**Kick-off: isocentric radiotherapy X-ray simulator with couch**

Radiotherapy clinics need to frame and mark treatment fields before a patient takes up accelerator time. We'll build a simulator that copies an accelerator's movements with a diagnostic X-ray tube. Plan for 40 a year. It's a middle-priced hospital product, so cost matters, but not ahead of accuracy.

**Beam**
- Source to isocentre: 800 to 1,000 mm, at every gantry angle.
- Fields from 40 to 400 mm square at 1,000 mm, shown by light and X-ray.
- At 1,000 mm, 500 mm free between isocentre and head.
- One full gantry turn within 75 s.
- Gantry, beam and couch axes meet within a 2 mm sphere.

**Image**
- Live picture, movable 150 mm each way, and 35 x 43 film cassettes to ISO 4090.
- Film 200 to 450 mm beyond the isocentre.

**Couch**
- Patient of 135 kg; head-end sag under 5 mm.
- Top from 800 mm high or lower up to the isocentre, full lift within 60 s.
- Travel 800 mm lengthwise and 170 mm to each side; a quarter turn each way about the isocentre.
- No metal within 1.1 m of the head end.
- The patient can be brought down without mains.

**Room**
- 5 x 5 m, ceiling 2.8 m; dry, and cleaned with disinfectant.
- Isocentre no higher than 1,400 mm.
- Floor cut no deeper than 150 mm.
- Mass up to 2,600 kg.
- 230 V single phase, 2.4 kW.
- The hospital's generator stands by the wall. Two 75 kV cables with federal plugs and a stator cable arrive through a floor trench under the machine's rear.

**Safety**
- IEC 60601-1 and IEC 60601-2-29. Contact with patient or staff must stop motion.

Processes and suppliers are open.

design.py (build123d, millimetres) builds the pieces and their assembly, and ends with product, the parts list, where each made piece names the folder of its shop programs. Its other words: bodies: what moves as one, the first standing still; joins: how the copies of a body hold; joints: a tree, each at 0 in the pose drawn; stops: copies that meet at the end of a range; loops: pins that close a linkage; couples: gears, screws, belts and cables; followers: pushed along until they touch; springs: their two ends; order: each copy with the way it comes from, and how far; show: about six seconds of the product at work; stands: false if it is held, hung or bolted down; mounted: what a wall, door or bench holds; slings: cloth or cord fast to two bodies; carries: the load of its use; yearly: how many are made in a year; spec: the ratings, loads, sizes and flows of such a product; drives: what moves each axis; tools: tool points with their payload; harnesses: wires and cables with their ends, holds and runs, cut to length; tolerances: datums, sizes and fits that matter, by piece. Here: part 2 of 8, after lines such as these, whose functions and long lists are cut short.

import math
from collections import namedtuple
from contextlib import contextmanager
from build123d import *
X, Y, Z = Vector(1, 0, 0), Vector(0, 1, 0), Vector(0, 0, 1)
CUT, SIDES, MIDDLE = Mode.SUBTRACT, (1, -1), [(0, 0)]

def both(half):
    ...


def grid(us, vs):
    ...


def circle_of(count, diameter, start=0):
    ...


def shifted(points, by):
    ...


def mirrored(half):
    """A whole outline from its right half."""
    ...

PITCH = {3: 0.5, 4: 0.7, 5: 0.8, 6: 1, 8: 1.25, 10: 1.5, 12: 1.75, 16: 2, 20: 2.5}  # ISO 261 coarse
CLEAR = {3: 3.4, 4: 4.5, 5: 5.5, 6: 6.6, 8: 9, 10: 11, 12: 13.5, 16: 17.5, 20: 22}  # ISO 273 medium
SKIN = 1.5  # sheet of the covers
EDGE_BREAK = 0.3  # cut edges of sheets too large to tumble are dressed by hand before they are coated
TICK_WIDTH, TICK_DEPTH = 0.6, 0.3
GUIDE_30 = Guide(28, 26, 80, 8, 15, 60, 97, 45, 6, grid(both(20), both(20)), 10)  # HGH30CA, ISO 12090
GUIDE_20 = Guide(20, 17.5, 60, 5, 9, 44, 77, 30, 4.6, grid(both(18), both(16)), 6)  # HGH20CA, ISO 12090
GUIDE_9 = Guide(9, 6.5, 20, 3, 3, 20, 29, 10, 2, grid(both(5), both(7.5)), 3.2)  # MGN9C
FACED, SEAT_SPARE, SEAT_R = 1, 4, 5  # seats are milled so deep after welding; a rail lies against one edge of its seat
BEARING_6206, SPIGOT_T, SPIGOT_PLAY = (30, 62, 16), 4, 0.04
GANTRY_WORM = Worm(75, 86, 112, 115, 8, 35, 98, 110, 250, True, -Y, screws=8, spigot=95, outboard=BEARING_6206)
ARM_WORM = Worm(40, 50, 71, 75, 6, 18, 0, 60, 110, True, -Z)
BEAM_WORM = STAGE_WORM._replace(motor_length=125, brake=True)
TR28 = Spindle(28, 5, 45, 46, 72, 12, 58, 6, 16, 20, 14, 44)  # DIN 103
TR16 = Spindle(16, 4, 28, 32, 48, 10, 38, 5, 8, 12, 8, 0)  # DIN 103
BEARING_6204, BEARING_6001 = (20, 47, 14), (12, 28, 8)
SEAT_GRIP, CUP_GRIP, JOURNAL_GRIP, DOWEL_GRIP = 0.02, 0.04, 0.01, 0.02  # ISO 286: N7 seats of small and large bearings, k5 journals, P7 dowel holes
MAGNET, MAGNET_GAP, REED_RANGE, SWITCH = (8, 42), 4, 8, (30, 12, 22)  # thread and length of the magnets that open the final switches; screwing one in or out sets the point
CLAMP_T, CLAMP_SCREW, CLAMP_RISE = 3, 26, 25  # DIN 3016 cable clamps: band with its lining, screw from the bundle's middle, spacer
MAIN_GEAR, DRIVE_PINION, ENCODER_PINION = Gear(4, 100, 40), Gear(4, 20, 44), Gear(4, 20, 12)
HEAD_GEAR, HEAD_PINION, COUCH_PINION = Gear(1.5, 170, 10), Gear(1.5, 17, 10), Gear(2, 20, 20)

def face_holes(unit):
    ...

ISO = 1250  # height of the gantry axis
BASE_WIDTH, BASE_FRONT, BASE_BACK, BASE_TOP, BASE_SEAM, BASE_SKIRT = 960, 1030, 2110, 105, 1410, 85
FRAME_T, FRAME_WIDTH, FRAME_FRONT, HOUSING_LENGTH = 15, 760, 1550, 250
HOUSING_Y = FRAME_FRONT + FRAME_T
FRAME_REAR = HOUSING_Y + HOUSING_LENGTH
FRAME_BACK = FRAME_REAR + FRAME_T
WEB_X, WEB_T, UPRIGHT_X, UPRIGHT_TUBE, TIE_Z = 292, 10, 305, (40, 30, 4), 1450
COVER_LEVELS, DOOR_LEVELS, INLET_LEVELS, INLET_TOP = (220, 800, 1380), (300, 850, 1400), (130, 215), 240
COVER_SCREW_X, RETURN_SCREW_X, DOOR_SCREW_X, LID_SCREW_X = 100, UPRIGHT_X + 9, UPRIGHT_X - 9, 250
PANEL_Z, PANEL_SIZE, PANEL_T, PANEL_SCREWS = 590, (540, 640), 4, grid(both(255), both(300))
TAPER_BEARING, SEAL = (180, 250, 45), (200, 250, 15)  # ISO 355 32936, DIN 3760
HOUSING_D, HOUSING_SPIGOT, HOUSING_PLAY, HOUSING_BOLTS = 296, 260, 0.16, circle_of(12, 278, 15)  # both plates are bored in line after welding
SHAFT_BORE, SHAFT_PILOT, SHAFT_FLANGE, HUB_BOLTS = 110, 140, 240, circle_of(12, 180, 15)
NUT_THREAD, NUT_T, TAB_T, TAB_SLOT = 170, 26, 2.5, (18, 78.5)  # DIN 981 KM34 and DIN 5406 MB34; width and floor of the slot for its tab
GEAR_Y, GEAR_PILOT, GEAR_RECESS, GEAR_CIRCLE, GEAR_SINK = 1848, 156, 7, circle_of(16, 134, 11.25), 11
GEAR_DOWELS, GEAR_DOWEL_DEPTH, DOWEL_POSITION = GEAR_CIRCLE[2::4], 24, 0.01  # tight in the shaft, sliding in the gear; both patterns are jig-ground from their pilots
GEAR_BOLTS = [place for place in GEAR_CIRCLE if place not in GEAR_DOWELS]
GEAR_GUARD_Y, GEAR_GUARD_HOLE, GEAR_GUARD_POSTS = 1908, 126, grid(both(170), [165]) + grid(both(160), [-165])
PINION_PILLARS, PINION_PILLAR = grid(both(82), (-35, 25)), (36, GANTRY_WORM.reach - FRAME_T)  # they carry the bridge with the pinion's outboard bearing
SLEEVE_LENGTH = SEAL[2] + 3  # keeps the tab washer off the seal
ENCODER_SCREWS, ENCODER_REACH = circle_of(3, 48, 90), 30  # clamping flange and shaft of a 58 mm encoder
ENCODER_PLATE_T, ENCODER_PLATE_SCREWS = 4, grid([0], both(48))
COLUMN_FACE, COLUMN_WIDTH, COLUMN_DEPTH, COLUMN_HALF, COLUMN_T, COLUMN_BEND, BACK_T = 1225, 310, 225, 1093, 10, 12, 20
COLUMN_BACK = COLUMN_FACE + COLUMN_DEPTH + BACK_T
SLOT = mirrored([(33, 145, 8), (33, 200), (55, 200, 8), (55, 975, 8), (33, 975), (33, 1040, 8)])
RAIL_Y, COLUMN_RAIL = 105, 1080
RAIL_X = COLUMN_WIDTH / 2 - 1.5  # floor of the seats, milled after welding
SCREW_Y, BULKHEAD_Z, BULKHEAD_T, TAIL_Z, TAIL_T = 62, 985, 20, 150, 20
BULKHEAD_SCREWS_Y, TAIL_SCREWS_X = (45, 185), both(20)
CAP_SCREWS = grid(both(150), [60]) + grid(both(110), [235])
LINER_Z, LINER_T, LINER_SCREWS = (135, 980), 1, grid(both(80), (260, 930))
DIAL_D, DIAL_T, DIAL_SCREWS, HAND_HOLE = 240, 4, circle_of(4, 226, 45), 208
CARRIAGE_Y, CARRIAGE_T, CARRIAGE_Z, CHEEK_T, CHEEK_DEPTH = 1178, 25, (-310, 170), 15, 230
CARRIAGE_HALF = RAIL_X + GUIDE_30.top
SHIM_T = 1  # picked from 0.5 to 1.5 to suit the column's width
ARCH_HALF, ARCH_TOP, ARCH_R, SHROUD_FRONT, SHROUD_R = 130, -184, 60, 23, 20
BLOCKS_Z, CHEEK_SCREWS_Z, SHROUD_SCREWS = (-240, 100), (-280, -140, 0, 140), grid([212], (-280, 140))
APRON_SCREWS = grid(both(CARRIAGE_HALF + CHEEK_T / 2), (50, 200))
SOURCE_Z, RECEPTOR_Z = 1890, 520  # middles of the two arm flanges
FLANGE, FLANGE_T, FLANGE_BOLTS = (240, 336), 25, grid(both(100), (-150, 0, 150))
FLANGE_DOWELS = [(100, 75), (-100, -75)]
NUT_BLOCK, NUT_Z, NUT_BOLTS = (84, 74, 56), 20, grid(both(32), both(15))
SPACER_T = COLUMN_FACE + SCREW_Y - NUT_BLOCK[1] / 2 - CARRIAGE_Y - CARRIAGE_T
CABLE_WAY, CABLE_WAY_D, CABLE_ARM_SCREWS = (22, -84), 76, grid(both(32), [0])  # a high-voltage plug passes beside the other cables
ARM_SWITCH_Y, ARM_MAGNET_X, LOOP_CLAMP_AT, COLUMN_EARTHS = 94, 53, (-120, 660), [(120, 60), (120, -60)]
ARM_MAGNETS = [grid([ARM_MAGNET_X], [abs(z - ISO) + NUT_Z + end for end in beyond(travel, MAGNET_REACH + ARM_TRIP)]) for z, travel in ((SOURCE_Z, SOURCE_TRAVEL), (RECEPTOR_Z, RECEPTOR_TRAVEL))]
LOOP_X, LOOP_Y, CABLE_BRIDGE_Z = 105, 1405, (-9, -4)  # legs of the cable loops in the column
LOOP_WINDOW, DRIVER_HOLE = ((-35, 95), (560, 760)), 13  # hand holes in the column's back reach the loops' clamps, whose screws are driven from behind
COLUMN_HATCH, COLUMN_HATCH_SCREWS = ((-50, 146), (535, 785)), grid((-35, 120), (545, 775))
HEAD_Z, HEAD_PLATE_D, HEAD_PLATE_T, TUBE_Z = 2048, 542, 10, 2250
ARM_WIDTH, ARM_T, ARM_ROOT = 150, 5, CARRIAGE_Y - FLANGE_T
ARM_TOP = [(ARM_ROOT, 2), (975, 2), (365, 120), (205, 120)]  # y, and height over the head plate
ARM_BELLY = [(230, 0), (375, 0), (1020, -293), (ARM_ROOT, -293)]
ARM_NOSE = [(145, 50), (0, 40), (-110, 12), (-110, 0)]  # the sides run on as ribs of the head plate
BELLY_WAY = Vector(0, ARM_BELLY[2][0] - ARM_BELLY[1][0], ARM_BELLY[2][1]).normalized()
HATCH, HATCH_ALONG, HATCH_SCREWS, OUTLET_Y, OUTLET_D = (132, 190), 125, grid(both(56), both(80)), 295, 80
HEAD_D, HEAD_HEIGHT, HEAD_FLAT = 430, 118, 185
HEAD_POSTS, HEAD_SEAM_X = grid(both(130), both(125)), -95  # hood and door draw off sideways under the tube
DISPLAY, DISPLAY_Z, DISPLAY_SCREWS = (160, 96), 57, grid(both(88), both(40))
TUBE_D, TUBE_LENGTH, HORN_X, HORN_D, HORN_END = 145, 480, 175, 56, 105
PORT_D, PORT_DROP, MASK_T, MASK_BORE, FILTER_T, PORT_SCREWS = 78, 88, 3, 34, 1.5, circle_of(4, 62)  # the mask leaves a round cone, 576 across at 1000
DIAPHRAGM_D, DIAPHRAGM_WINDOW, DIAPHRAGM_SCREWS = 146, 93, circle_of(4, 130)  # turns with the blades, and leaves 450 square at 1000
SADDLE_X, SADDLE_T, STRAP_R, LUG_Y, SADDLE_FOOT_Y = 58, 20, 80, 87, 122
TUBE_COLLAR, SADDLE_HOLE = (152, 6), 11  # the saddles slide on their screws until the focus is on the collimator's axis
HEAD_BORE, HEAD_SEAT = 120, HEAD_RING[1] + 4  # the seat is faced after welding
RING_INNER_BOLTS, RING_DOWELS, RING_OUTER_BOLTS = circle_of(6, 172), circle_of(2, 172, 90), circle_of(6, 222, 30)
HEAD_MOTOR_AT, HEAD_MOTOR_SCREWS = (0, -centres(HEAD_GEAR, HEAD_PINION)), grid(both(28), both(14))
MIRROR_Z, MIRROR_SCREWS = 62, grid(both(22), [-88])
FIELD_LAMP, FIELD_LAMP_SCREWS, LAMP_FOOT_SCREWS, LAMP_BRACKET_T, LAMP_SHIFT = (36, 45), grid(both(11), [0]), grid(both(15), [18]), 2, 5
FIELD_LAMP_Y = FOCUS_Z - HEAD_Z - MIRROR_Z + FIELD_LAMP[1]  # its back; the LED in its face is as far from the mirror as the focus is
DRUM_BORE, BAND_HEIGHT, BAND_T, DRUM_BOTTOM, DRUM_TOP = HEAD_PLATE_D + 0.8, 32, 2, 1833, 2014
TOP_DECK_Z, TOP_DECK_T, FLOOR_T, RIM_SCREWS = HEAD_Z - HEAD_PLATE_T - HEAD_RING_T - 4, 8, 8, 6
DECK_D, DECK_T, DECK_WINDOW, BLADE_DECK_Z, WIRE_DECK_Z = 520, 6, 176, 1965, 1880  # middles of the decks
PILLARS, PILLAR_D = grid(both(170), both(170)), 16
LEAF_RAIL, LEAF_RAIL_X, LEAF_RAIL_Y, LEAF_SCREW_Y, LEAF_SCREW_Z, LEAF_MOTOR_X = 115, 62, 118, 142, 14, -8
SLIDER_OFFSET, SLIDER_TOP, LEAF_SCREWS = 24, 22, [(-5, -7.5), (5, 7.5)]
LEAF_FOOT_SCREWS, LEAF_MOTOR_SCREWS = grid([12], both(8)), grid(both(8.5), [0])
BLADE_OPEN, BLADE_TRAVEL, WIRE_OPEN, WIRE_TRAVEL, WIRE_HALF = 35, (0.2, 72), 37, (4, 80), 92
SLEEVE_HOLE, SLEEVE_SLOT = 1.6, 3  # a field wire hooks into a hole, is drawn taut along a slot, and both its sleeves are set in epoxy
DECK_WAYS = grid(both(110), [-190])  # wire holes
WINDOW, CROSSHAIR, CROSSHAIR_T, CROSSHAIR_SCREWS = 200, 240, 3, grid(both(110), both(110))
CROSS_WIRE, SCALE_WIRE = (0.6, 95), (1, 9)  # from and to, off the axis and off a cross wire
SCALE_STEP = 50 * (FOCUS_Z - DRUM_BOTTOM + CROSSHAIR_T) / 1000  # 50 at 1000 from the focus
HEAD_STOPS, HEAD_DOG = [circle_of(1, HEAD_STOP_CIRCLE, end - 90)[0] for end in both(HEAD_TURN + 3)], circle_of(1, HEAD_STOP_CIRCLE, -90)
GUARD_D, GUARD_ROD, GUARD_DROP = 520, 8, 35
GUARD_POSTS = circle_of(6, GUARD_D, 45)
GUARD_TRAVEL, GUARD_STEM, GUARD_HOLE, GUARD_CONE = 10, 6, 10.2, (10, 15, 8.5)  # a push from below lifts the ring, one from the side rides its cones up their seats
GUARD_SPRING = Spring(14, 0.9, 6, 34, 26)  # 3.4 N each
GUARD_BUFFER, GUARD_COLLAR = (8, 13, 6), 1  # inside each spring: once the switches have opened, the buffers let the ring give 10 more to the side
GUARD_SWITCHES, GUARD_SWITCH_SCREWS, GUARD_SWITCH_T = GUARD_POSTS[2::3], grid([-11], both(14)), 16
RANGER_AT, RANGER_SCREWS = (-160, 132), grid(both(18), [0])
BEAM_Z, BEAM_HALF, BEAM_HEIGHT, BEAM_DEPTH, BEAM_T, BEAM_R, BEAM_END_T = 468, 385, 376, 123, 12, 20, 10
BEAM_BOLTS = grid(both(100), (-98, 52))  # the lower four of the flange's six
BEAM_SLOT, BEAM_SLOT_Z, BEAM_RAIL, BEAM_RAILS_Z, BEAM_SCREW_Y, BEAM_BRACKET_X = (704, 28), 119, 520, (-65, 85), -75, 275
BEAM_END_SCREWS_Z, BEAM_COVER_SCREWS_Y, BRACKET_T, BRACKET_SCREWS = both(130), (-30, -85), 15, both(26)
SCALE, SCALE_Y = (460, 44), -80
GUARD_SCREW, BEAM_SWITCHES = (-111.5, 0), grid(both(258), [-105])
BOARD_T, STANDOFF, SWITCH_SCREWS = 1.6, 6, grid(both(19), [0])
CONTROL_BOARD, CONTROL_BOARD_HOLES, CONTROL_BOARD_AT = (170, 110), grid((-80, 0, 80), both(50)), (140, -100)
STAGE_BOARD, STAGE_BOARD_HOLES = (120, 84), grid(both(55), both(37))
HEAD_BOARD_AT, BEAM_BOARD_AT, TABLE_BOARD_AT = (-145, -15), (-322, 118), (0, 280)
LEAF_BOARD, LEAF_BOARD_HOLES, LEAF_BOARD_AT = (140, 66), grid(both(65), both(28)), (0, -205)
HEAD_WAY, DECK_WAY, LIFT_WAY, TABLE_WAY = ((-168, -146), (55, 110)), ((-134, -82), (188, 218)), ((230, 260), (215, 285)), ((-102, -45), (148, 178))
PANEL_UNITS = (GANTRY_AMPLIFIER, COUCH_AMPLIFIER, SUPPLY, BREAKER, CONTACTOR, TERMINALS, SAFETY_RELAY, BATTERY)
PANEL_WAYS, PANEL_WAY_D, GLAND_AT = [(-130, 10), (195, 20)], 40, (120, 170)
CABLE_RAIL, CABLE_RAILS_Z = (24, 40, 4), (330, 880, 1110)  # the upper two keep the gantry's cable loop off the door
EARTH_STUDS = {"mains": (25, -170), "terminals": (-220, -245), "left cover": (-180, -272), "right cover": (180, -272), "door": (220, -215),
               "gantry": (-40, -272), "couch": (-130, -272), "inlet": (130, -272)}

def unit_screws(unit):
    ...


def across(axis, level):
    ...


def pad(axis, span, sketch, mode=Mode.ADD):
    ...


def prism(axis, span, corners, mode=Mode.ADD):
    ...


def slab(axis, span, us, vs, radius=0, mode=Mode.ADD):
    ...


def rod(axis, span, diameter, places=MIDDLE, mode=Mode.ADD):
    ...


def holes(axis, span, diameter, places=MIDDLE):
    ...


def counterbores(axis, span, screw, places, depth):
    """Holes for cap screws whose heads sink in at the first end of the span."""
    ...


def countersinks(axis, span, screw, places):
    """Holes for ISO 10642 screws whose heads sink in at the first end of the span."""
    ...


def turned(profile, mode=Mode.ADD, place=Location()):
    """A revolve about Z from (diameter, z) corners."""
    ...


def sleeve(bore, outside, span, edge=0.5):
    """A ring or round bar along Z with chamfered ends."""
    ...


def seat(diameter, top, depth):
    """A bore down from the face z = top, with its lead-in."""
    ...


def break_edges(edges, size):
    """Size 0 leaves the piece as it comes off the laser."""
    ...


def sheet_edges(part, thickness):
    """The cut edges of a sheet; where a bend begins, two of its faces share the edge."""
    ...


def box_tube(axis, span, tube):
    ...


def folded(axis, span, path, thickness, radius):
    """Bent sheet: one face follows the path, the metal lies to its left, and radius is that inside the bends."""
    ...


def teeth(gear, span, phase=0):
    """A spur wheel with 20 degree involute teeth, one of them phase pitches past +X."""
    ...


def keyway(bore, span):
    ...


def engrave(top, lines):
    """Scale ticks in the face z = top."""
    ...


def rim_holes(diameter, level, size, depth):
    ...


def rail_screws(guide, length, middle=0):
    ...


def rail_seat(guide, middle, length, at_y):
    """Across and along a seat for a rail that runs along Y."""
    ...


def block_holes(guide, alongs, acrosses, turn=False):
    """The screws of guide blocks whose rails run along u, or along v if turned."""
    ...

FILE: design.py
def make_inlet_plate(edge=EDGE_BREAK):
    with BuildPart() as plate:
        slab(Z, (0, SKIN), both(UPRIGHT_X - 0.5), (BASE_TOP + 1, INLET_TOP - 1))
        holes(Z, (0, SKIN), CLEAR[4], grid(both(DOOR_SCREW_X), INLET_LEVELS))
        holes(Z, (0, SKIN), 20.5, [GLAND_AT])
        break_edges(sheet_edges(plate, SKIN), edge)
    return plate.part


def make_cable_rail():
    with BuildPart() as rail:
        box_tube(X, both(UPRIGHT_X - UPRIGHT_TUBE[0] / 2), CABLE_RAIL)
        holes(Y, (-CABLE_RAIL[0], 0), 6, [(-CLAMP_SCREW, 0)])
    return rail.part


def make_mounting_panel():
    through = (0, PANEL_T)
    with BuildPart() as panel:
        slab(Y, through, both(PANEL_SIZE[0] / 2), both(PANEL_SIZE[1] / 2), 6)
        holes(Y, through, CLEAR[6], PANEL_SCREWS)
        holes(Y, through, PANEL_WAY_D, PANEL_WAYS)
        holes(Y, through, 5, EARTH_STUDS.values())
        holes(Y, through, 4, [(x + u, z + v) for unit in PANEL_UNITS for x, z in unit.places for u, v in unit_screws(unit)])
        holes(Y, through, 3, shifted(CONTROL_BOARD_HOLES, CONTROL_BOARD_AT))
    return panel.part


# ================================================================ Main bearing and gantry drive
def make_bearing_housing():
    """A cartridge from the stand's front face to its back; the shoulder is drawn against the rear plate."""
    bore, depth, shoulder, end = TAPER_BEARING[1] - CUP_GRIP, SEAL[2] + TAPER_BEARING[2], FRAME_REAR - FRAME_FRONT, FRAME_BACK - FRAME_FRONT
    land, body, spigot = HOUSING_D - HOUSING_PLAY, HOUSING_D - 1, HOUSING_SPIGOT - HOUSING_PLAY
    with BuildPart() as housing:
        turned([(land - 2, 0), (land, 1), (land, FRAME_T + 3), (body, FRAME_T + 5), (body, shoulder - 1), (body - 2, shoulder), (spigot, shoulder), (spigot, end - 1), (spigot - 2, end),
                (bore + 3, end), (bore + 2, end - 0.5), (bore + 2, shoulder), (bore, shoulder - 1), (bore, shoulder - depth), (bore - 16, shoulder - depth),
                (bore - 16, depth), (bore, depth), (bore, 1), (bore + 2, 0)])
        holes(Z, (shoulder - 22, shoulder), 8, HOUSING_BOLTS)
    return housing.part


SHAFT_Y = COLUMN_BACK - FACED
SHAFT_SHOULDER, SHAFT_SLEEVE, SHAFT_GEAR = HOUSING_Y - SHAFT_Y, FRAME_REAR - SEAL[2] - SHAFT_Y, GEAR_Y - SHAFT_Y
SHAFT_THREAD, SHAFT_END = (SHAFT_SLEEVE + SLEEVE_LENGTH - 1, SHAFT_GEAR - 1), SHAFT_GEAR + GEAR_RECESS
FRONT_JOURNAL, REAR_JOURNAL, GEAR_JOURNAL = TAPER_BEARING[0] + 0.03, TAPER_BEARING[0] - 0.03, GEAR_PILOT - 0.04  # m6 in the front cone; g6 in the rear one, which the nut sets, and in the gear
FRONT_LAND = (SHAFT_SHOULDER, SHAFT_SHOULDER + TAPER_BEARING[2])
REAR_LAND = (FRONT_LAND[1] + 1, SHAFT_THREAD[0] - 7)
TAB_SLOT_Z = (SHAFT_THREAD[0] - 9, SHAFT_GEAR + 10)


def make_main_shaft():
    front, rear, relief, (start, end) = FRONT_JOURNAL, REAR_JOURNAL, NUT_THREAD - 5, SHAFT_THREAD
    with BuildPart() as shaft:
        turned([(SHAFT_BORE + 6, -10), (SHAFT_PILOT - 2, -10), (SHAFT_PILOT, -9), (SHAFT_PILOT, 0), (SHAFT_FLANGE - 2, 0), (SHAFT_FLANGE, 1), (SHAFT_FLANGE, 39), (SHAFT_FLANGE - 2, 40),
                (SEAL[0], 40), (SEAL[0], SHAFT_SHOULDER - 2), (SEAL[0] - 2, SHAFT_SHOULDER), (front, FRONT_LAND[0]), (front, FRONT_LAND[1]), (rear, REAR_LAND[0]),
                (rear, REAR_LAND[1]), (rear - 2, start - 6), (relief, start - 6), (relief, start), (NUT_THREAD, start), (NUT_THREAD, end - 2), (NUT_THREAD - 4, end),
                (GEAR_JOURNAL, end), (GEAR_JOURNAL, SHAFT_END - 1), (GEAR_JOURNAL - 2, SHAFT_END), (SHAFT_BORE + 2, SHAFT_END), (SHAFT_BORE, SHAFT_END - 1), (SHAFT_BORE, -7)])
        holes(Z, (0, 36), 16, HUB_BOLTS)
        holes(Z, (SHAFT_END - 26, SHAFT_END), 10, GEAR_BOLTS)
        holes(Z, (SHAFT_END - GEAR_DOWEL_DEPTH, SHAFT_END), 10 - DOWEL_GRIP, GEAR_DOWELS)
        with BuildSketch(across(X, TAB_SLOT[1])):
            with Locations((0, sum(TAB_SLOT_Z) / 2)):
                SlotOverall(TAB_SLOT_Z[1] - TAB_SLOT_Z[0], TAB_SLOT[0], rotation=90)
        extrude(amount=20, mode=CUT)
    return shaft.part


def make_preload_sleeve():
    with BuildPart() as ring:
        sleeve(TAPER_BEARING[0] + 0.1, SEAL[0], (0, SLEEVE_LENGTH), 1)
    return ring.part


GEAR_CLAMP_HOLES, GEAR_WINDOWS = circle_of(6, 280), circle_of(6, 280, 30)


def make_main_gear():
    through = (0, MAIN_GEAR.width)
    with BuildPart() as gear:
        teeth(MAIN_GEAR, through, 0.5)
        seat(SHAFT_BORE, MAIN_GEAR.width, MAIN_GEAR.width)
        holes(Z, (0, GEAR_RECESS), GEAR_PILOT)
        counterbores(Z, through[::-1], 10, GEAR_BOLTS, GEAR_SINK)
        holes(Z, through, 10 + DOWEL_GRIP, GEAR_DOWELS)
        holes(Z, through, 50, GEAR_WINDOWS)
        holes(Z, through, CLEAR[8], GEAR_CLAMP_HOLES)
    return gear.part


def make_encoder_plate():
    through = (0, ENCODER_PLATE_T)
    with BuildPart() as plate:
        slab(Z, through, both(36), both(58), 6)
        holes(Z, through, 36.4)
        holes(Z, through, CLEAR[4], ENCODER_SCREWS)
        holes(Z, through, CLEAR[5], ENCODER_PLATE_SCREWS)
    return plate.part


def make_gear_guard_post():
    with BuildPart() as post:
        stud_post(14, GEAR_GUARD_Y - FRAME_BACK, 6, 5)
    return post.part


def make_gear_guard():
    with BuildPart() as guard:  # keeps the gantry's cable loop out of the teeth
        prism(Z, (0, SKIN), [(-215, 215, 20), (-215, -190, 20), (200, -190, 20), (282, -60, 20), (282, 60, 20), (200, 215, 20)])
        holes(Z, (0, SKIN), GEAR_GUARD_HOLE)
        holes(Z, (0, SKIN), CLEAR[5], GEAR_GUARD_POSTS)
    return guard.part


def pinion(gear, bore, hub, hub_length, screw):
    """Teeth from z = 0 up, then the hub with its set screw on +X."""
    top = gear.width + hub_length
    teeth(gear, (0, gear.width))
    rod(Z, (gear.width, top), hub)
    turned([(0, 0), (bore + 1, 0), (bore, 0.5), (bore, top - 0.5), (bore + 1, top), (0, top)], CUT)
    holes(X, (0, hub), screw, [(0, gear.width + hub_length / 2)])


def make_drive_pinion():
    with BuildPart() as wheel:
        pinion(DRIVE_PINION, GANTRY_WORM.shaft, 62, 18, 8)
        keyway(GANTRY_WORM.shaft, (0, 62))
    return wheel.part


def make_pinion_pillar():
    with BuildPart() as pillar:
        sleeve(CLEAR[12], PINION_PILLAR[0], (0, PINION_PILLAR[1]))
    return pillar.part


def make_pinion_bridge():
    _, outside, width = BEARING_6206
    with BuildPart() as bridge:
        slab(Z, (0, TAIL_T), both(102), (-55, 46), 18)
        seat(outside - SEAT_GRIP, TAIL_T, width)
        holes(Z, (0, TAIL_T), outside - 6)
        holes(Z, (0, TAIL_T), CLEAR[12], PINION_PILLARS)
    return bridge.part


def make_encoder_pinion():
    with BuildPart() as wheel:
        pinion(ENCODER_PINION, 10, 30, 12, 4)
    return wheel.part


# ================================================================ Column
def both_ends(places):
    """Places on the column's upper half, and the same turned about the gantry axis."""
    return places + [(-x, -z) for x, z in places]


COLUMN_RAIL_SCREWS = [side * z for side in SIDES for z in rail_screws(GUIDE_30, COLUMN_RAIL, COLUMN_RAIL / 2 + 0.5)]
COLUMN_SEAT, HUB_SEAT, HUB_BORE = rail_seat(GUIDE_30, RAIL_Y, 2 * COLUMN_HALF, 0), SHAFT_FLANGE + 4, SHAFT_PILOT + 0.4
LOOP_CLAMP_SCREW, MOVING_CLAMP_SCREW = shifted([LOOP_CLAMP_AT], (CLAMP_SCREW, 0)), [(LOOP_X + CLAMP_SCREW, SOURCE_Z - ISO + NUT_Z)]


def make_column_channel(edge=EDGE_BREAK):
    x = COLUMN_WIDTH / 2
    with BuildPart() as channel:
        folded(Z, both(COLUMN_HALF), [(-x, COLUMN_DEPTH), (-x, 0), (x, 0), (x, COLUMN_DEPTH)], COLUMN_T, COLUMN_BEND)
        for end in SIDES:
            prism(Y, (0, COLUMN_T), [(c[0], end * c[1], *c[2:]) for c in SLOT], CUT)
            holes(Z, (end * COLUMN_HALF, end * (COLUMN_HALF - 12)), 4, CAP_SCREWS[:2])
        holes(Y, (0, COLUMN_T), HAND_HOLE)  # behind the dial
        break_edges(sheet_edges(channel, COLUMN_T), edge)
        holes(Y, (0, COLUMN_T), 4, DIAL_SCREWS)
        holes(X, both(x), 8, grid([RAIL_Y], COLUMN_RAIL_SCREWS))
        for side in SIDES:
            slab(X, (side * RAIL_X, side * x), *COLUMN_SEAT, mode=CUT)
            countersinks(X, (side * x, side * (x - COLUMN_T)), 8, grid(BULKHEAD_SCREWS_Y, both(BULKHEAD_Z + BULKHEAD_T / 2)))
    return channel.part


def make_column_back(edge=EDGE_BREAK):
    with BuildPart() as plate:
        with BuildSketch():
            Rectangle(COLUMN_WIDTH, 2 * COLUMN_HALF)
            Circle(HUB_BORE / 2, mode=CUT)
        extrude(amount=BACK_T)
        break_edges(plate.edges().filter_by(GeomType.LINE).filter_by(Plane.XY), edge)
        holes(Z, (0, FACED), HUB_SEAT)
        holes(Z, (0, BACK_T), CLEAR[16], HUB_BOLTS)
        holes(Z, (0, BACK_T), MAGNET[0], ARM_MAGNETS[0] + [(-x, -z) for x, z in ARM_MAGNETS[1]])
        holes(Z, (0, BACK_T), CLEAR[6], LOOP_CLAMP_SCREW)
        holes(Z, (0, BACK_T), DRIVER_HOLE, MOVING_CLAMP_SCREW)
        holes(Z, (0, 12), 4, both_ends(COLUMN_HATCH_SCREWS))
        holes(Z, (0, BACK_T), CLEAR[8], both_ends(grid(TAIL_SCREWS_X, [TAIL_Z + TAIL_T / 2])))
        holes(Z, (BACK_T - 14, BACK_T), 5, both_ends(LINER_SCREWS) + COLUMN_EARTHS)
        for end in SIDES:
            slab(Z, (0, BACK_T), *([end * v for v in span] for span in LOOP_WINDOW), 30, CUT)
            holes(Y, (end * COLUMN_HALF, end * (COLUMN_HALF - 12)), 4, [(x, BACK_T / 2) for x, _ in CAP_SCREWS[2:]])
    return plate.part


def make_column_hatch():
    with BuildPart() as hatch:
        slab(Y, (0, SKIN), *COLUMN_HATCH, 6)
        holes(Y, (0, SKIN), CLEAR[4], COLUMN_HATCH_SCREWS)
    return hatch.part


def make_cable_bridge():
    with BuildPart() as bridge:
        slab(Z, CABLE_BRIDGE_Z, both(COLUMN_WIDTH / 2 - COLUMN_T), both(18))
        holes(Z, CABLE_BRIDGE_Z, 6, [(-CLAMP_SCREW, 0)])
    return bridge.part


def make_column_cap(edge=EDGE_BREAK):
    with BuildPart() as cap:
        prism(Z, (0, 2), mirrored([(COLUMN_WIDTH / 2, 0, COLUMN_BEND + COLUMN_T), (COLUMN_WIDTH / 2, COLUMN_DEPTH + BACK_T, 2)]))
        holes(Z, (0, 2), CLEAR[4], CAP_SCREWS)
        break_edges(sheet_edges(cap, 2), edge)
    return cap.part


def make_slot_liner():
    x = COLUMN_WIDTH / 2 - COLUMN_T - 2
    with BuildPart() as liner:
        folded(Z, LINER_Z, [(x, 30), (x, COLUMN_DEPTH), (-x, COLUMN_DEPTH), (-x, 30)], LINER_T, 2)
        holes(Y, (COLUMN_DEPTH - LINER_T, COLUMN_DEPTH), CLEAR[5], LINER_SCREWS)
        holes(Y, (COLUMN_DEPTH - LINER_T, COLUMN_DEPTH), CLEAR[8], grid(TAIL_SCREWS_X, [TAIL_Z + TAIL_T / 2]))
        holes(Y, (COLUMN_DEPTH - LINER_T, COLUMN_DEPTH), CLEAR[6], LOOP_CLAMP_SCREW)
        holes(Y, (COLUMN_DEPTH - LINER_T, COLUMN_DEPTH), DRIVER_HOLE, MOVING_CLAMP_SCREW)
        slab(Y, (COLUMN_DEPTH - LINER_T, COLUMN_DEPTH), *LOOP_WINDOW, 30, CUT)
        holes(Y, (COLUMN_DEPTH - LINER_T, COLUMN_DEPTH), 22, [*ARM_MAGNETS[0], ARM_MAGNETS[1][0]])  # the outer one serves either end of the column
    return liner.part


WEIGHT_BOLTS, WEIGHT_X, WEIGHT_T, WEIGHTS = grid([0], (10, 130)), 100, 20, 3  # plates at the receptor's end even out the unbalance between the arms' extremes


def make_bulkhead():
    x, through = COLUMN_WIDTH / 2 - COLUMN_T - 0.3, (0, BULKHEAD_T)
    with BuildPart() as plate:
        prism(Z, through, mirrored([(x, COLUMN_T + 1 - SCREW_Y, COLUMN_BEND + 2), (x, COLUMN_DEPTH - 1 - SCREW_Y, 3)]))
        holes(Z, through, TR28.d + 6)
        holes(Z, through, CLEAR[6], face_holes(ARM_WORM))
        holes(Z, through, 10, shifted(WEIGHT_BOLTS, (WEIGHT_X, 0)))
        slab(Z, through, (-75, -5), (110, 190), 15, CUT)  # motor plug
        for side in SIDES:
            slab(Z, through, (side * (x - 4), side * (x + 10)), [RAIL_Y - SCREW_Y + v for v in both(11)], 3, CUT)  # passes the tips of the rail screws
            holes(X, (side * x, side * (x - 22)), 8, [(y - SCREW_Y, BULKHEAD_T / 2) for y in BULKHEAD_SCREWS_Y])
    return plate.part


def make_balance_plate():
    with BuildPart() as plate:
        slab(Z, (0, WEIGHT_T), both(40), (-25, 160), 6)
        holes(Z, (0, WEIGHT_T), CLEAR[10], WEIGHT_BOLTS)
    return plate.part


def make_tail_bracket():
    _, outside, width = BEARING_6204
    back = COLUMN_DEPTH - LINER_T - SCREW_Y
    with BuildPart() as bracket:
        prism(Z, (0, TAIL_T), mirrored([(38, -38, 10), (38, back)]))
        seat(outside - SEAT_GRIP, TAIL_T, width)
        holes(Z, (0, TAIL_T), outside - 6)
        holes(Y, (back - 22, back), 8, grid(TAIL_SCREWS_X, [TAIL_T / 2]))
    return bracket.part


def make_nut_block():
    width, depth, height = NUT_BLOCK
    with BuildPart() as block:
        slab(Z, both(height / 2), both(width / 2), both(depth / 2), 2)
        seat(TR28.nut + 0.1, height / 2, height)
        holes(Z, (height / 2 - 18, height / 2), TR28.screw, face_holes(TR28))
        holes(Y, (-depth / 2, 20 - depth / 2), 8, NUT_BOLTS)
        holes(Y, (depth / 2 - 14, depth / 2), 5, CABLE_ARM_SCREWS)
    return block.part


CABLE_ARM_T, CABLE_ARM_X, CABLE_ARM_REACH = 3, 70, 104


def make_cable_arm():
    with BuildPart() as arm:
        folded(Z, both(NUT_BLOCK[2] / 2), [(-42, 0), (CABLE_ARM_X, 0), (CABLE_ARM_X, CABLE_ARM_REACH), (LOOP_X + CLAMP_SCREW + 7, CABLE_ARM_REACH)], CABLE_ARM_T, CABLE_ARM_T)
        holes(Y, (CABLE_ARM_REACH, CABLE_ARM_REACH + CABLE_ARM_T), CLEAR[6], [(LOOP_X + CLAMP_SCREW, 0)])
        holes(X, (CABLE_ARM_X - CABLE_ARM_T, CABLE_ARM_X), 3, [(ARM_SWITCH_Y, u) for u, _ in SWITCH_SCREWS])
        holes(Y, (0, CABLE_ARM_T), CLEAR[5], CABLE_ARM_SCREWS)
    return arm.part


def make_nut_spacer():
    with BuildPart() as spacer:
        with BuildSketch():
            RectangleRounded(NUT_BLOCK[0], NUT_BLOCK[2], 3)
        extrude(amount=SPACER_T)
        holes(Z, (0, SPACER_T), CLEAR[8], NUT_BOLTS)
    return spacer.part


DIAL_TICKS = list(zip(circle_of(36, DIAL_D - 26), [p if k % 3 else q for k, (p, q) in enumerate(zip(circle_of(36, DIAL_D - 46), circle_of(36, DIAL_D - 70)))]))


def make_dial(edge=EDGE_BREAK):
    with BuildPart() as dial:
        with BuildSketch():
            Circle(DIAL_D / 2)
        extrude(amount=DIAL_T)
        holes(Z, (0, DIAL_T), CLEAR[4], DIAL_SCREWS)
        holes(Z, (0, DIAL_T), CLEAR[4])
        break_edges(sheet_edges(dial, DIAL_T), edge)
        engrave(DIAL_T, DIAL_TICKS)
    return dial.part


def make_dial_boss():
    with BuildPart() as boss:
        turned([(0, 0), (10, 0), (10, 2), (36, 2), (36, 11), (30, 14), (0, 14)])
        holes(Z, (0, 10), 4)
    return boss.part


def make_plumb_pointer():
    with BuildPart() as pointer:  # hangs plumb in front of the dial
        prism(Z, (0, SKIN), mirrored([(1, -84), (12, 0), (8, 12, 4)]))
        holes(Z, (0, SKIN), 10.3)
    return pointer.part


# ================================================================ Carriages
def arch():
    return mirrored([(ARCH_HALF, CARRIAGE_Z[0] - 1), (ARCH_HALF, ARCH_TOP, ARCH_R)])


def make_carriage_plate(edge=EDGE_BREAK):
    x, through = CARRIAGE_HALF - SHIM_T, (0, CARRIAGE_T)
    with BuildPart() as plate:
        slab(Y, through, both(x), CARRIAGE_Z)
        prism(Y, through, arch(), CUT)
        break_edges(sheet_edges(plate, CARRIAGE_T), edge)
        holes(Y, through, 12, FLANGE_BOLTS)
        holes(Y, through, 10 - DOWEL_GRIP, FLANGE_DOWELS)
        holes(Y, through, CLEAR[8], shifted(NUT_BOLTS, (0, NUT_Z)))
        holes(Y, through, CABLE_WAY_D, [CABLE_WAY])
        for side in SIDES:
            holes(X, (side * x, side * (x - 22)), 8, grid([CARRIAGE_T / 2], CHEEK_SCREWS_Z))
    return plate.part


CHEEK_BLOCK_SCREWS = block_holes(GUIDE_30, BLOCKS_Z, [COLUMN_FACE + RAIL_Y - CARRIAGE_Y], turn=True)
CHEEK_PLATE_SCREWS, CHEEK_SINK = grid([CARRIAGE_T / 2], CHEEK_SCREWS_Z), 8.5


def make_cheek_shim():
    with BuildPart() as shim:
        slab(X, both(SHIM_T / 2), (0, CARRIAGE_T), CARRIAGE_Z)
        holes(X, both(SHIM_T / 2), CLEAR[8], CHEEK_PLATE_SCREWS)
    return shim.part


def cheek(side):
    through = (side * CHEEK_T, 0)
    slab(X, through, (0, CHEEK_DEPTH), CARRIAGE_Z)
    counterbores(X, through, 8, CHEEK_BLOCK_SCREWS + CHEEK_PLATE_SCREWS, CHEEK_SINK)
    holes(X, through, 4, SHROUD_SCREWS)
    holes(Z, (CARRIAGE_Z[1] - 12, CARRIAGE_Z[1]), 4, [(side * CHEEK_T / 2, y) for _, y in APRON_SCREWS[:2]])


def make_right_cheek():
    with BuildPart() as plate:
        cheek(1)
    return plate.part


def make_left_cheek():
    with BuildPart() as plate:
        cheek(-1)
    return plate.part


def make_carriage_cover(edge=EDGE_BREAK):
    x = CARRIAGE_HALF + CHEEK_T + SKIN
    with BuildPart() as cover:
        folded(Z, CARRIAGE_Z, [(-x, CHEEK_DEPTH), (-x, -SHROUD_FRONT), (x, -SHROUD_FRONT), (x, CHEEK_DEPTH)], SKIN, SHROUD_R)
        prism(Y, (-SHROUD_FRONT, 0), arch(), CUT)
        slab(Y, (-SHROUD_FRONT, 0), both(FLANGE[0] / 2 + 1), (-FLANGE[1] / 2 - 1, FLANGE[1]), 8, CUT)
        holes(X, both(x), CLEAR[4], SHROUD_SCREWS)
        break_edges(sheet_edges(cover, SKIN), edge)
    return cover.part


def make_carriage_apron(edge=EDGE_BREAK):
    x, gap = CARRIAGE_HALF + CHEEK_T + SKIN, COLUMN_WIDTH / 2 + 8
    rail = [COLUMN_FACE + RAIL_Y - CARRIAGE_Y + v for v in both(GUIDE_30.width / 2 + 3)]
    with BuildPart() as apron:
        prism(Z, (0, SKIN), mirrored([(x, -SHROUD_FRONT, SHROUD_R + SKIN), (x, CHEEK_DEPTH, 2), (gap, CHEEK_DEPTH, 2), (gap, COLUMN_FACE - CARRIAGE_Y - 4, 20)]))
        slab(Z, (0, SKIN), both(COLUMN_WIDTH / 2 + GUIDE_30.height + 3), rail, 2, CUT)
        holes(Z, (0, SKIN), CLEAR[4], APRON_SCREWS)
        break_edges(sheet_edges(apron, SKIN), edge)
    return apron.part


def flange_plate(span):
    slab(Z, span, both(FLANGE[0] / 2), both(FLANGE[1] / 2), 8)
    slab(Z, span, both(61), (-120, 70), 14, CUT)
    holes(Z, span, CLEAR[12], FLANGE_BOLTS)


def make_arm_flange(edge=EDGE_BREAK):
    """Its back is faced after welding, square to the seat of the collimator's ring."""
    with BuildPart() as flange:
        flange_plate((FACED, FLANGE_T))
        holes(Z, (FACED, 17), 10 + DOWEL_GRIP, FLANGE_DOWELS)
        break_edges(flange.faces().sort_by(Axis.Z)[-1].outer_wire().edges(), edge)
    return flange.part


def make_flange_shim():
    with BuildPart() as shim:  # picked from 0.5 to 2 to bring the beam over the turntable's axis
        flange_plate((0, FACED))
        holes(Z, (0, FACED), CLEAR[10], FLANGE_DOWELS)
    return shim.part


# ================================================================ Source arm and head
HATCH_PLANE = Plane(Vector(0, *ARM_BELLY[1]) + BELLY_WAY * HATCH_ALONG, x_dir=X, z_dir=BELLY_WAY.cross(X))
TOP_WAY = (Vector(0, *ARM_TOP[2]) - Vector(0, *ARM_TOP[1])).normalized()
TOP_HATCH_PLANE = Plane(Vector(0, *ARM_TOP[1]) + TOP_WAY * HATCH_ALONG, x_dir=X, z_dir=TOP_WAY.cross(X))  # reaches the ties at the arm's root


def make_arm_side(edge=EDGE_BREAK):
    with BuildPart() as side:
        prism(X, both(ARM_T / 2), ARM_TOP + ARM_NOSE + ARM_BELLY[1:])
        break_edges(sheet_edges(side, ARM_T), edge)
    return side.part


def hatch_opening(plane):
    with BuildSketch(plane) as opening:
        RectangleRounded(HATCH[0] - 40, HATCH[1] - 40, 12)
        with Locations(*HATCH_SCREWS):
            Circle(2)
    extrude(opening.sketch, amount=-ARM_T, mode=CUT)

def make_arm_top():
    with BuildPart() as strip:
        folded(X, both(ARM_WIDTH / 2 - ARM_T), ARM_TOP, ARM_T, ARM_T)
        holes(Z, (0, ARM_TOP[-1][1]), OUTLET_D, [(0, OUTLET_Y)])
        hatch_opening(TOP_HATCH_PLANE)
    return strip.part


def make_arm_belly():
    with BuildPart() as strip:
        folded(X, both(ARM_WIDTH / 2 - ARM_T), ARM_BELLY, ARM_T, ARM_T)
        hatch_opening(HATCH_PLANE)
    return strip.part


def make_arm_hatch(edge=EDGE_BREAK):
    with BuildPart() as hatch:
        with BuildSketch():
            RectangleRounded(*HATCH, 5)
            with Locations(*HATCH_SCREWS):
                Circle(CLEAR[4] / 2, mode=CUT)
        extrude(amount=SKIN)
        break_edges(sheet_edges(hatch, SKIN), edge)
    return hatch.part


def make_head_plate(edge=EDGE_BREAK):
    through = (-HEAD_PLATE_T, 0)
    with BuildPart() as plate:
        rod(Z, through, HEAD_PLATE_D)
        break_edges(sheet_edges(plate, HEAD_PLATE_T), edge)
        holes(Z, through, HEAD_BORE)
        holes(Z, (-HEAD_PLATE_T, FACED - HEAD_PLATE_T), HEAD_SEAT)
        holes(Z, through, CLEAR[5], RING_INNER_BOLTS)
        holes(Z, through, 6 - DOWEL_GRIP, RING_DOWELS + HEAD_STOPS)
        holes(Z, through, 8, grid(both(SADDLE_X), both(SADDLE_FOOT_Y)))
        holes(Z, through, 32, [HEAD_MOTOR_AT])
        holes(Z, through, 4, shifted(HEAD_MOTOR_SCREWS, HEAD_MOTOR_AT) + MIRROR_SCREWS + shifted(LAMP_FOOT_SCREWS, (0, FIELD_LAMP_Y)))
        holes(Z, through, 6, HEAD_POSTS)
        holes(Z, through, 3, shifted([p[::-1] for p in STAGE_BOARD_HOLES], HEAD_BOARD_AT))
        slab(Z, through, *HEAD_WAY, 9, CUT)
        rim_holes(HEAD_PLATE_D, -HEAD_PLATE_T / 2, 4, 12)
    return plate.part


def rolled_ring(inside, thickness, height):
    """A rolled strip from z = 0 up, with its seam on +Y."""
    turned([(inside, 0), (inside + 2 * thickness, 0), (inside + 2 * thickness, height), (inside, height)], place=Rot(Z=90))
    slab(Z, (0, height), both(0.2), (0, inside), mode=CUT)


BAND_TICKS = [(angle, 16 if angle % 30 == 0 else 9) for angle in range(-190, 11, 10)]


def make_scale_band(edge=EDGE_BREAK):
    with BuildPart() as band:
        rolled_ring(DRUM_BORE, BAND_T, BAND_HEIGHT)
        break_edges(band.edges().filter_by(GeomType.CIRCLE), edge)
        rim_holes(DRUM_BORE, BAND_HEIGHT - HEAD_PLATE_T / 2, CLEAR[4], 5)
        for angle, length in BAND_TICKS:
            with PolarLocations(DRUM_BORE / 2 + BAND_T, 1, angle):
                Box(2 * TICK_DEPTH, TICK_WIDTH, 2 * length, mode=CUT)
    return band.part


def head_outline(inset):
    """The head seen from above: round, with a flat front between two short straights."""
    radius, leave = HEAD_D / 2 - inset, math.radians(36)
    x, y = radius * math.sin(leave), -radius * math.cos(leave)
    corner = x - (y + HEAD_FLAT - inset) / math.tan(leave)
    with BuildSketch() as shape:
        with BuildLine():
            FilletPolyline((-x, y), (-corner, inset - HEAD_FLAT), (corner, inset - HEAD_FLAT), (x, y), radius=2 * SKIN - inset)
            ThreePointArc((x, y), (0, radius), (-x, y))
        make_face()
    return shape.sketch


def head_shell(side):
    """The part of the head's wall on that side of the seam."""
    span, seam = (1, HEAD_HEIGHT), HEAD_SEAM_X + side * 0.25
    pad(Z, span, head_outline(0))
    pad(Z, span, head_outline(SKIN), CUT)
    prism(Z, span, [(0, 0), *mirrored([(117, 300)])], CUT)  # the arm enters here
    prism(Z, span, [(seam, -HEAD_D), (seam, -100), (0, 0), (0, HEAD_D), (-side * HEAD_D, HEAD_D), (-side * HEAD_D, -HEAD_D)], CUT)


def make_head_cover(edge=EDGE_BREAK):
    with BuildPart() as cover:
        head_shell(1)
        slab(Y, (-HEAD_D, 0), both(DISPLAY[0] / 2 + 0.5), [DISPLAY_Z + v for v in both(DISPLAY[1] / 2 + 0.5)], 1, CUT)
        holes(Y, (-HEAD_D, 0), CLEAR[3], shifted(DISPLAY_SCREWS, (0, DISPLAY_Z)))
        break_edges(sheet_edges(cover, SKIN), edge)
    return cover.part


def make_head_door():
    with BuildPart() as door:
        head_shell(-1)
    return door.part


def make_head_lid(edge=EDGE_BREAK):
    """The right half; turned over, it is the left one."""
    with BuildPart() as lid:
        pad(Z, (0, SKIN), head_outline(0))
        slab(Z, (0, SKIN), (-HEAD_D, 0.25), both(HEAD_D), mode=CUT)
        slab(Z, (0, SKIN), both(ARM_WIDTH / 2 + 1), (ARM_TOP[-1][0] - 6, HEAD_D), mode=CUT)
        slab(Z, (0, SKIN), both(SADDLE_X + SADDLE_T / 2 + 3), both(44), 3, CUT)
        holes(Z, (0, SKIN), CLEAR[4], HEAD_POSTS)
        break_edges(sheet_edges(lid, SKIN), edge)
    return lid.part


def stud_post(diameter, height, stud, screw):
    """A spacer with a threaded stud below and a tapped hole above."""
    length, neck = 1.5 * stud, stud - 1.6 * PITCH[stud]
    turned([(0, -length), (stud - 1.5, -length), (stud, 0.75 - length), (stud, -2), (neck, -2), (neck, 0), (diameter, 0), (diameter, height - 0.5), (diameter - 1, height), (0, height)])
    holes(Z, (height - 16, height), screw)


def make_head_post():
    with BuildPart() as post:
        stud_post(14, HEAD_HEIGHT, 6, 4)
    return post.part


def make_tube_saddle(edge=EDGE_BREAK):
    through, drop = both(SADDLE_T / 2), TUBE_Z - HEAD_Z
    with BuildPart() as saddle:
        prism(Z, through, mirrored([(SADDLE_FOOT_Y + 12, -drop), (SADDLE_FOOT_Y + 12, 12 - drop, 3), (98, 12 - drop, 8), (40, -90, 20), (40, -72, 8), (70, -48, 40), (82, -16, 8), (LUG_Y + 8, -16, 2), (LUG_Y + 8, -0.5)]))
        holes(Z, through, TUBE_D)
        prism(Z, through, [(-62, 20 - drop, 10), (62, 20 - drop, 10), (0, -85, 14)], CUT)
        break_edges(sheet_edges(saddle, SADDLE_T), edge)
        holes(Y, (-16, 0), 6, grid(both(LUG_Y), [0]))
        holes(Y, (-drop, 12 - drop), SADDLE_HOLE, grid(both(SADDLE_FOOT_Y), [0]))
        holes(Y, (-110, 0), 6 - DOWEL_GRIP)
    return saddle.part


def make_tube_strap():
    through = both(SADDLE_T / 2)
    with BuildPart() as strap:
        with BuildSketch(Plane.XY.offset(through[0])) as ring:
            Circle(STRAP_R)
            Rectangle(2 * LUG_Y + 16, 20)
            fillet([v for v in ring.vertices() if abs(v.X) < STRAP_R], 2.5)
            Circle(TUBE_D / 2, mode=CUT)
        extrude(amount=SADDLE_T)
        slab(Z, through, both(LUG_Y + 10), (-STRAP_R, 0.5), mode=CUT)
        holes(Y, (0, 10), CLEAR[6], grid(both(LUG_Y), [0]))
    return strap.part


def make_beam_filter():
    with BuildPart() as plate:
        rod(Z, (0, FILTER_T), PORT_D - 2)
        holes(Z, (0, FILTER_T), CLEAR[4], PORT_SCREWS)
    return plate.part


MIRROR_PLANE = Plane((0, 0, MIRROR_Z), x_dir=X, z_dir=(0, 1, -1))


def make_mirror_bracket():
    knee = -MIRROR_Z
    with BuildPart() as bracket:
        folded(X, both(36), [(-98, 0), (knee, 0), (34, MIRROR_Z + 34)], SKIN, SKIN)
        with BuildSketch(MIRROR_PLANE):
            with Locations((0, 10)):
                Rectangle(88, 128)
        extrude(amount=-SKIN)
        with BuildSketch(MIRROR_PLANE):
            with Locations((0, 12)):
                RectangleRounded(70, 102, 4)
        extrude(amount=-SKIN, mode=CUT)
        holes(Z, (0, SKIN), CLEAR[4], MIRROR_SCREWS)
    return bracket.part


def make_lamp_bracket():
    """Its slots set the lamp sideways and in height, until the light field covers the X-ray field."""
    with BuildPart() as bracket:
        folded(X, both(28), [(0, MIRROR_Z + 14), (0, 0), (28, 0)], LAMP_BRACKET_T, LAMP_BRACKET_T)
        for axis, points, turn in ((Z, LAMP_FOOT_SCREWS, 0), (Y, shifted(FIELD_LAMP_SCREWS, (0, MIRROR_Z)), 90)):
            with BuildSketch() as slots:
                with Locations(*points):
                    SlotCenterToCenter(2 * LAMP_SHIFT, CLEAR[4], rotation=turn)
            pad(axis, (0, LAMP_BRACKET_T), slots.sketch, CUT)
    return bracket.part


def make_head_pinion():
    with BuildPart() as wheel:
        pinion(HEAD_PINION, 8, 19, 9, 4)
    return wheel.part


# ================================================================ Collimator
def make_top_deck():
    through = (-TOP_DECK_T, 0)
    with BuildPart() as deck:
        rod(Z, through, HEAD_PLATE_D)
        slab(Z, through, both(DIAPHRAGM_WINDOW / 2 + 4), both(DIAPHRAGM_WINDOW / 2 + 4), 4, CUT)
        holes(Z, through, 4, DIAPHRAGM_SCREWS)
        holes(Z, through, 6 - DOWEL_GRIP, HEAD_DOG)
        holes(Z, through, CLEAR[5], RING_OUTER_BOLTS)
        countersinks(Z, through[::-1], 6, PILLARS)
        slab(Z, through, *DECK_WAY, 9, CUT)
        rim_holes(HEAD_PLATE_D, -TOP_DECK_T / 2, 4, 12)
    return deck.part


def four_leaves(places):
    """Places of one leaf drive, for the two drives on top of a deck and the two that hang crosswise under it."""
    return [q for u, v in places for q in ((u, v), (-u, -v), (v, u), (-v, -u))]


def guard_switch_seat(post):
    """Under the deck and over that post, x outward and z down."""
    return Plane((*post, -DECK_T / 2), x_dir=post, z_dir=-Z)


def make_leaf_deck():
    through = both(DECK_T / 2)
    with BuildPart() as deck:
        rod(Z, through, DECK_D)
        slab(Z, through, both(DECK_WINDOW / 2), both(DECK_WINDOW / 2), 6, CUT)
        holes(Z, through, CLEAR[6], PILLARS)
        holes(Z, through, 40, DECK_WAYS)
        holes(Z, through, 3, four_leaves(grid(rail_screws(GUIDE_9, LEAF_RAIL, LEAF_RAIL_X)[::5], [LEAF_RAIL_Y]) + shifted(LEAF_FOOT_SCREWS, (LEAF_MOTOR_X, LEAF_SCREW_Y))))
        holes(Z, through, 3, shifted(LEAF_BOARD_HOLES, LEAF_BOARD_AT))
        holes(Z, through, 3, [tuple(guard_switch_seat(post).from_local_coords(screw))[:2] for post in GUARD_SWITCHES for screw in GUARD_SWITCH_SCREWS])
    return deck.part


PILLAR_SPANS = [(DRUM_BOTTOM + FLOOR_T, WIRE_DECK_Z - DECK_T / 2), (WIRE_DECK_Z + DECK_T / 2, BLADE_DECK_Z - DECK_T / 2), (BLADE_DECK_Z + DECK_T / 2, TOP_DECK_Z - TOP_DECK_T)]


def make_short_pillar():
    with BuildPart() as pillar:
        sleeve(6.2, PILLAR_D, (0, PILLAR_SPANS[0][1] - PILLAR_SPANS[0][0]))
    return pillar.part


def make_long_pillar():
    height = PILLAR_SPANS[1][1] - PILLAR_SPANS[1][0]
    with BuildPart() as pillar:
        sleeve(0, PILLAR_D, (0, height))
        holes(Z, (0, 20), 6)
        holes(Z, (height - 20, height), 6)
    return pillar.part


def make_leaf_bracket():
    with BuildPart() as bracket:
        folded(Y, both(13), [(0, LEAF_SCREW_Z + 10), (0, 0), (17, 0)], SKIN, SKIN)
        holes(X, (0, SKIN), 8.5, [(0, LEAF_SCREW_Z)])
        holes(X, (0, SKIN), CLEAR[3], shifted(LEAF_MOTOR_SCREWS, (0, LEAF_SCREW_Z)))
        holes(Z, (0, SKIN), CLEAR[3], LEAF_FOOT_SCREWS)
    return bracket.part


def make_leaf_slider():
    nut = LEAF_SCREW_Y - LEAF_RAIL_Y
    with BuildPart() as slider:
        slab(Z, (GUIDE_9.top, SLIDER_TOP), both(9), (-12, nut + 9))
        slab(Z, (LEAF_SCREW_Z - 8, GUIDE_9.top), both(9), (nut - 9, nut + 9))
        holes(Z, (0, SLIDER_TOP), CLEAR[3], LEAF_SCREWS)
        holes(X, both(9), 10, [(nut, LEAF_SCREW_Z)])
    return slider.part


def make_blade_carrier():
    tab = [SLIDER_OFFSET + u for u in both(11)]
    with BuildPart() as carrier:
        prism(Z, (0, SKIN), [(0, -75), (72, -75, 3), (72, 75, 3), (tab[1], 90), (tab[1], LEAF_RAIL_Y + 13, 3), (tab[0], LEAF_RAIL_Y + 13, 3), (tab[0], 90), (0, 75)])
        holes(Z, (0, SKIN), CLEAR[3], shifted(LEAF_SCREWS, (SLIDER_OFFSET, LEAF_RAIL_Y)))
    return carrier.part


def make_wire_fork():
    tab, inner, outer = [SLIDER_OFFSET + u for u in both(11)], WIRE_HALF - 4, WIRE_HALF + 6
    with BuildPart() as fork:
        prism(Z, (0, SKIN), [(-3, -inner), (-3, -outer), (96, -outer, 10), (96, outer, 10), (tab[1], outer, 4), (tab[1], LEAF_RAIL_Y + 13, 3), (tab[0], LEAF_RAIL_Y + 13, 3), (tab[0], outer, 4),
                             (-3, outer), (-3, inner), (85, inner, 5), (85, -inner, 5)])
        holes(Z, (0, SKIN), CLEAR[3], shifted(LEAF_SCREWS, (SLIDER_OFFSET, LEAF_RAIL_Y)))
        holes(Z, (0, SKIN), SLEEVE_HOLE, [(0, WIRE_HALF)])
        with BuildSketch():
            with Locations((0, -WIRE_HALF)):
                SlotOverall(SLEEVE_SLOT, SLEEVE_HOLE, rotation=90)
        extrude(amount=SKIN, mode=CUT)
    return fork.part


def make_drum_floor():
    through = (0, FLOOR_T)
    with BuildPart() as floor:
        rod(Z, through, HEAD_PLATE_D)
        slab(Z, through, both(WINDOW / 2), both(WINDOW / 2), 6, CUT)
        countersinks(Z, through, 6, PILLARS)
        holes(Z, through, 4, CROSSHAIR_SCREWS)
        holes(Z, through, CLEAR[4], shifted(RANGER_SCREWS, RANGER_AT))
        with Locations(*[(*post, FLOOR_T) for post in GUARD_POSTS]):
            CounterSinkHole(GUARD_HOLE / 2, GUARD_CONE[1] / 2, FLOOR_T, 90)
        holes(Z, through, 18, [RANGER_AT])
        rim_holes(HEAD_PLATE_D, FLOOR_T / 2, 4, 12)
    return floor.part


CROSS_WIRES = [Rot(Z=turn) for turn in range(0, 360, 90)]
SCALE_WIRES = [arm * Pos(k * SCALE_STEP) * Rot(Z=90) for arm in CROSS_WIRES for k in range(1, 5)]
CROSS_LINES = [[tuple((place * Pos(u)).position)[:2] for u in ends] for wires, ends in ((CROSS_WIRES[:2], both(CROSS_WIRE[1])), (SCALE_WIRES, SCALE_WIRE)) for place in wires]


def make_crosshair_plate():
    with BuildPart() as plate:
        with BuildSketch():
            RectangleRounded(CROSSHAIR, CROSSHAIR, 8)
        extrude(amount=CROSSHAIR_T)
        holes(Z, (0, CROSSHAIR_T), CLEAR[4], CROSSHAIR_SCREWS)
        engrave(CROSSHAIR_T, CROSS_LINES)  # tungsten wire is bonded into these grooves
    return plate.part


DRUM_SCREWS_Z = (FLOOR_T / 2 + 2, TOP_DECK_Z - TOP_DECK_T / 2 - DRUM_BOTTOM + 2)


def make_drum(edge=EDGE_BREAK):
    with BuildPart() as drum:
        rolled_ring(DRUM_BORE, SKIN, DRUM_TOP - DRUM_BOTTOM + 2)
        break_edges(drum.edges().filter_by(GeomType.CIRCLE), edge)
        for level in DRUM_SCREWS_Z:
            rim_holes(DRUM_BORE, level, CLEAR[4], 5)
    return drum.part


def make_guard_ring():
    with BuildPart() as ring:
        Torus(GUARD_D / 2, GUARD_ROD / 2)
    return ring.part


CONE_Z = FLOOR_T - (GUARD_CONE[1] - GUARD_CONE[0]) / 2
GUARD_THREAD = (CONE_Z + GUARD_CONE[2] - 0.5, CONE_Z + 1.5)


GUARD_SPIGOT, BUFFER_Z = GUARD_SPRING.outer - 2 * GUARD_SPRING.wire - 0.4, -GUARD_TRAVEL - GUARD_COLLAR - GUARD_BUFFER[1]


def make_guard_foot():
    bottom, ledge = GUARD_ROD / 2 - GUARD_DROP, -GUARD_SPRING.fitted
    with BuildPart() as foot:
        turned([(0, bottom), (GUARD_SPRING.outer, bottom), (GUARD_SPRING.outer, ledge), (GUARD_SPIGOT, ledge), (GUARD_SPIGOT, BUFFER_Z - 0.5), (GUARD_SPIGOT - 1, BUFFER_Z), (0, BUFFER_Z)])
        holes(Z, (bottom, BUFFER_Z), 3)
    return foot.part


def make_guard_post():
    """z counts from the underside of the drum's floor, which the collar meets at the end of the travel."""
    bottom, (tip, root) = -GUARD_TRAVEL - GUARD_COLLAR, GUARD_THREAD
    with BuildPart() as post:
        turned([(0, bottom), (GUARD_SPIGOT, bottom), (GUARD_SPIGOT, -GUARD_TRAVEL), (GUARD_STEM, -GUARD_TRAVEL), (GUARD_STEM, CONE_Z),
                (3, CONE_Z), (3, root), (4, root), (4, tip - 0.5), (3, tip), (0, tip)])
        holes(Z, (bottom, bottom + 10), 3)
    return post.part


def make_guard_cone():
    small, large, height = GUARD_CONE
    with BuildPart() as cone:
        turned([(0, 0), (small, 0), (large, (large - small) / 2), (large, height - 0.5), (large - 1, height), (0, height)])
        holes(Z, (0, height), 4)
    return cone.part


def make_guard_spring():
    with BuildPart() as spring:
        rod(Z, (0, GUARD_SPRING.fitted), GUARD_SPRING.outer)
        holes(Z, (0, GUARD_SPRING.fitted), GUARD_SPRING.outer - 2 * GUARD_SPRING.wire)
    return spring.part


# ================================================================ Receptor
def make_beam_plate():
    x, through = BEAM_HALF - BEAM_END_T, (-BEAM_T, 0)
    with BuildPart() as plate:
        slab(Y, through, both(x), both(BEAM_HEIGHT / 2 - SKIN))
        holes(Y, through, CLEAR[12], BEAM_BOLTS)
        holes(Y, through, 5, grid(rail_screws(GUIDE_20, BEAM_RAIL), BEAM_RAILS_Z))
        holes(Y, through, CLEAR[6], grid(both(BEAM_BRACKET_X + BRACKET_T / 2), BRACKET_SCREWS))
        holes(Y, through, 3, shifted([p[::-1] for p in STAGE_BOARD_HOLES], BEAM_BOARD_AT))
        holes(Y, through, 3, [hole for place in BEAM_SWITCHES for hole in shifted(SWITCH_SCREWS, place)])
        slab(Y, through, (-85, -15), (128, 174), 15, CUT)  # cables
        for side in SIDES:
            holes(X, (side * x, side * (x - 14)), 5, grid([-BEAM_T / 2], BEAM_END_SCREWS_Z))
    return plate.part


def make_beam_end(edge=EDGE_BREAK):
    z, through = BEAM_HEIGHT / 2 - SKIN, both(BEAM_END_T / 2)
    with BuildPart() as end:
        prism(X, through, [(0, z), (SKIN - BEAM_DEPTH, z, BEAM_R), (SKIN - BEAM_DEPTH, -z, BEAM_R), (0, -z)])
        holes(X, through, CLEAR[5], grid([-BEAM_T / 2], BEAM_END_SCREWS_Z))
        for side in SIDES:
            holes(Z, (side * z, side * (z - 12)), 4, grid([0], BEAM_COVER_SCREWS_Y))
        break_edges(sheet_edges(end, BEAM_END_T), edge)
    return end.part


BEAM_COVER_SCREWS = grid(both(BEAM_HALF - BEAM_END_T / 2), BEAM_COVER_SCREWS_Y)


def make_beam_cover(edge=EDGE_BREAK):
    z = BEAM_HEIGHT / 2
    with BuildPart() as cover:
        folded(X, both(BEAM_HALF), [(0, z), (-BEAM_DEPTH, z), (-BEAM_DEPTH, -z), (0, -z)], SKIN, BEAM_R - 1)
        for level in both(BEAM_SLOT_Z):
            slab(Y, (-BEAM_DEPTH, 0), both(BEAM_SLOT[0] / 2), [level + v for v in both(BEAM_SLOT[1] / 2)], 8, CUT)
        holes(Z, both(z), CLEAR[4], BEAM_COVER_SCREWS)
        break_edges(sheet_edges(cover, SKIN), edge)
    return cover.part


SCALE_TICKS = [((x, -SCALE[1] / 2 + 3), (x, 8 if x % 100 == 0 else -6)) for x in range(-200, 201, 20)]


def make_scale_strip(edge=EDGE_BREAK):
    with BuildPart() as strip:
        with BuildSketch():
            RectangleRounded(*SCALE, 6)
        extrude(amount=6)
        break_edges(strip.edges().filter_by(Plane.XY), edge)
        engrave(6, SCALE_TICKS)
    return strip.part


def stage_bracket(foot):
    """A plate that stands on its edge, foot below the screw's axis."""
    prism(Z, (0, BRACKET_T), mirrored([(38, -foot), (38, 43, 2)]))
    holes(Y, (-foot, 18 - foot), 6, grid(BRACKET_SCREWS, [BRACKET_T / 2]))


def make_beam_motor_bracket():
    with BuildPart() as bracket:
        stage_bracket(-BEAM_SCREW_Y - BEAM_T)
        holes(Z, (0, BRACKET_T), TR16.d + 6)
        holes(Z, (0, BRACKET_T), CLEAR[5], face_holes(BEAM_WORM))
        holes(Z, (0, BRACKET_T), 3, [(0, BEAM_SCREW_Y - GUARD_SCREW[0])])
    return bracket.part
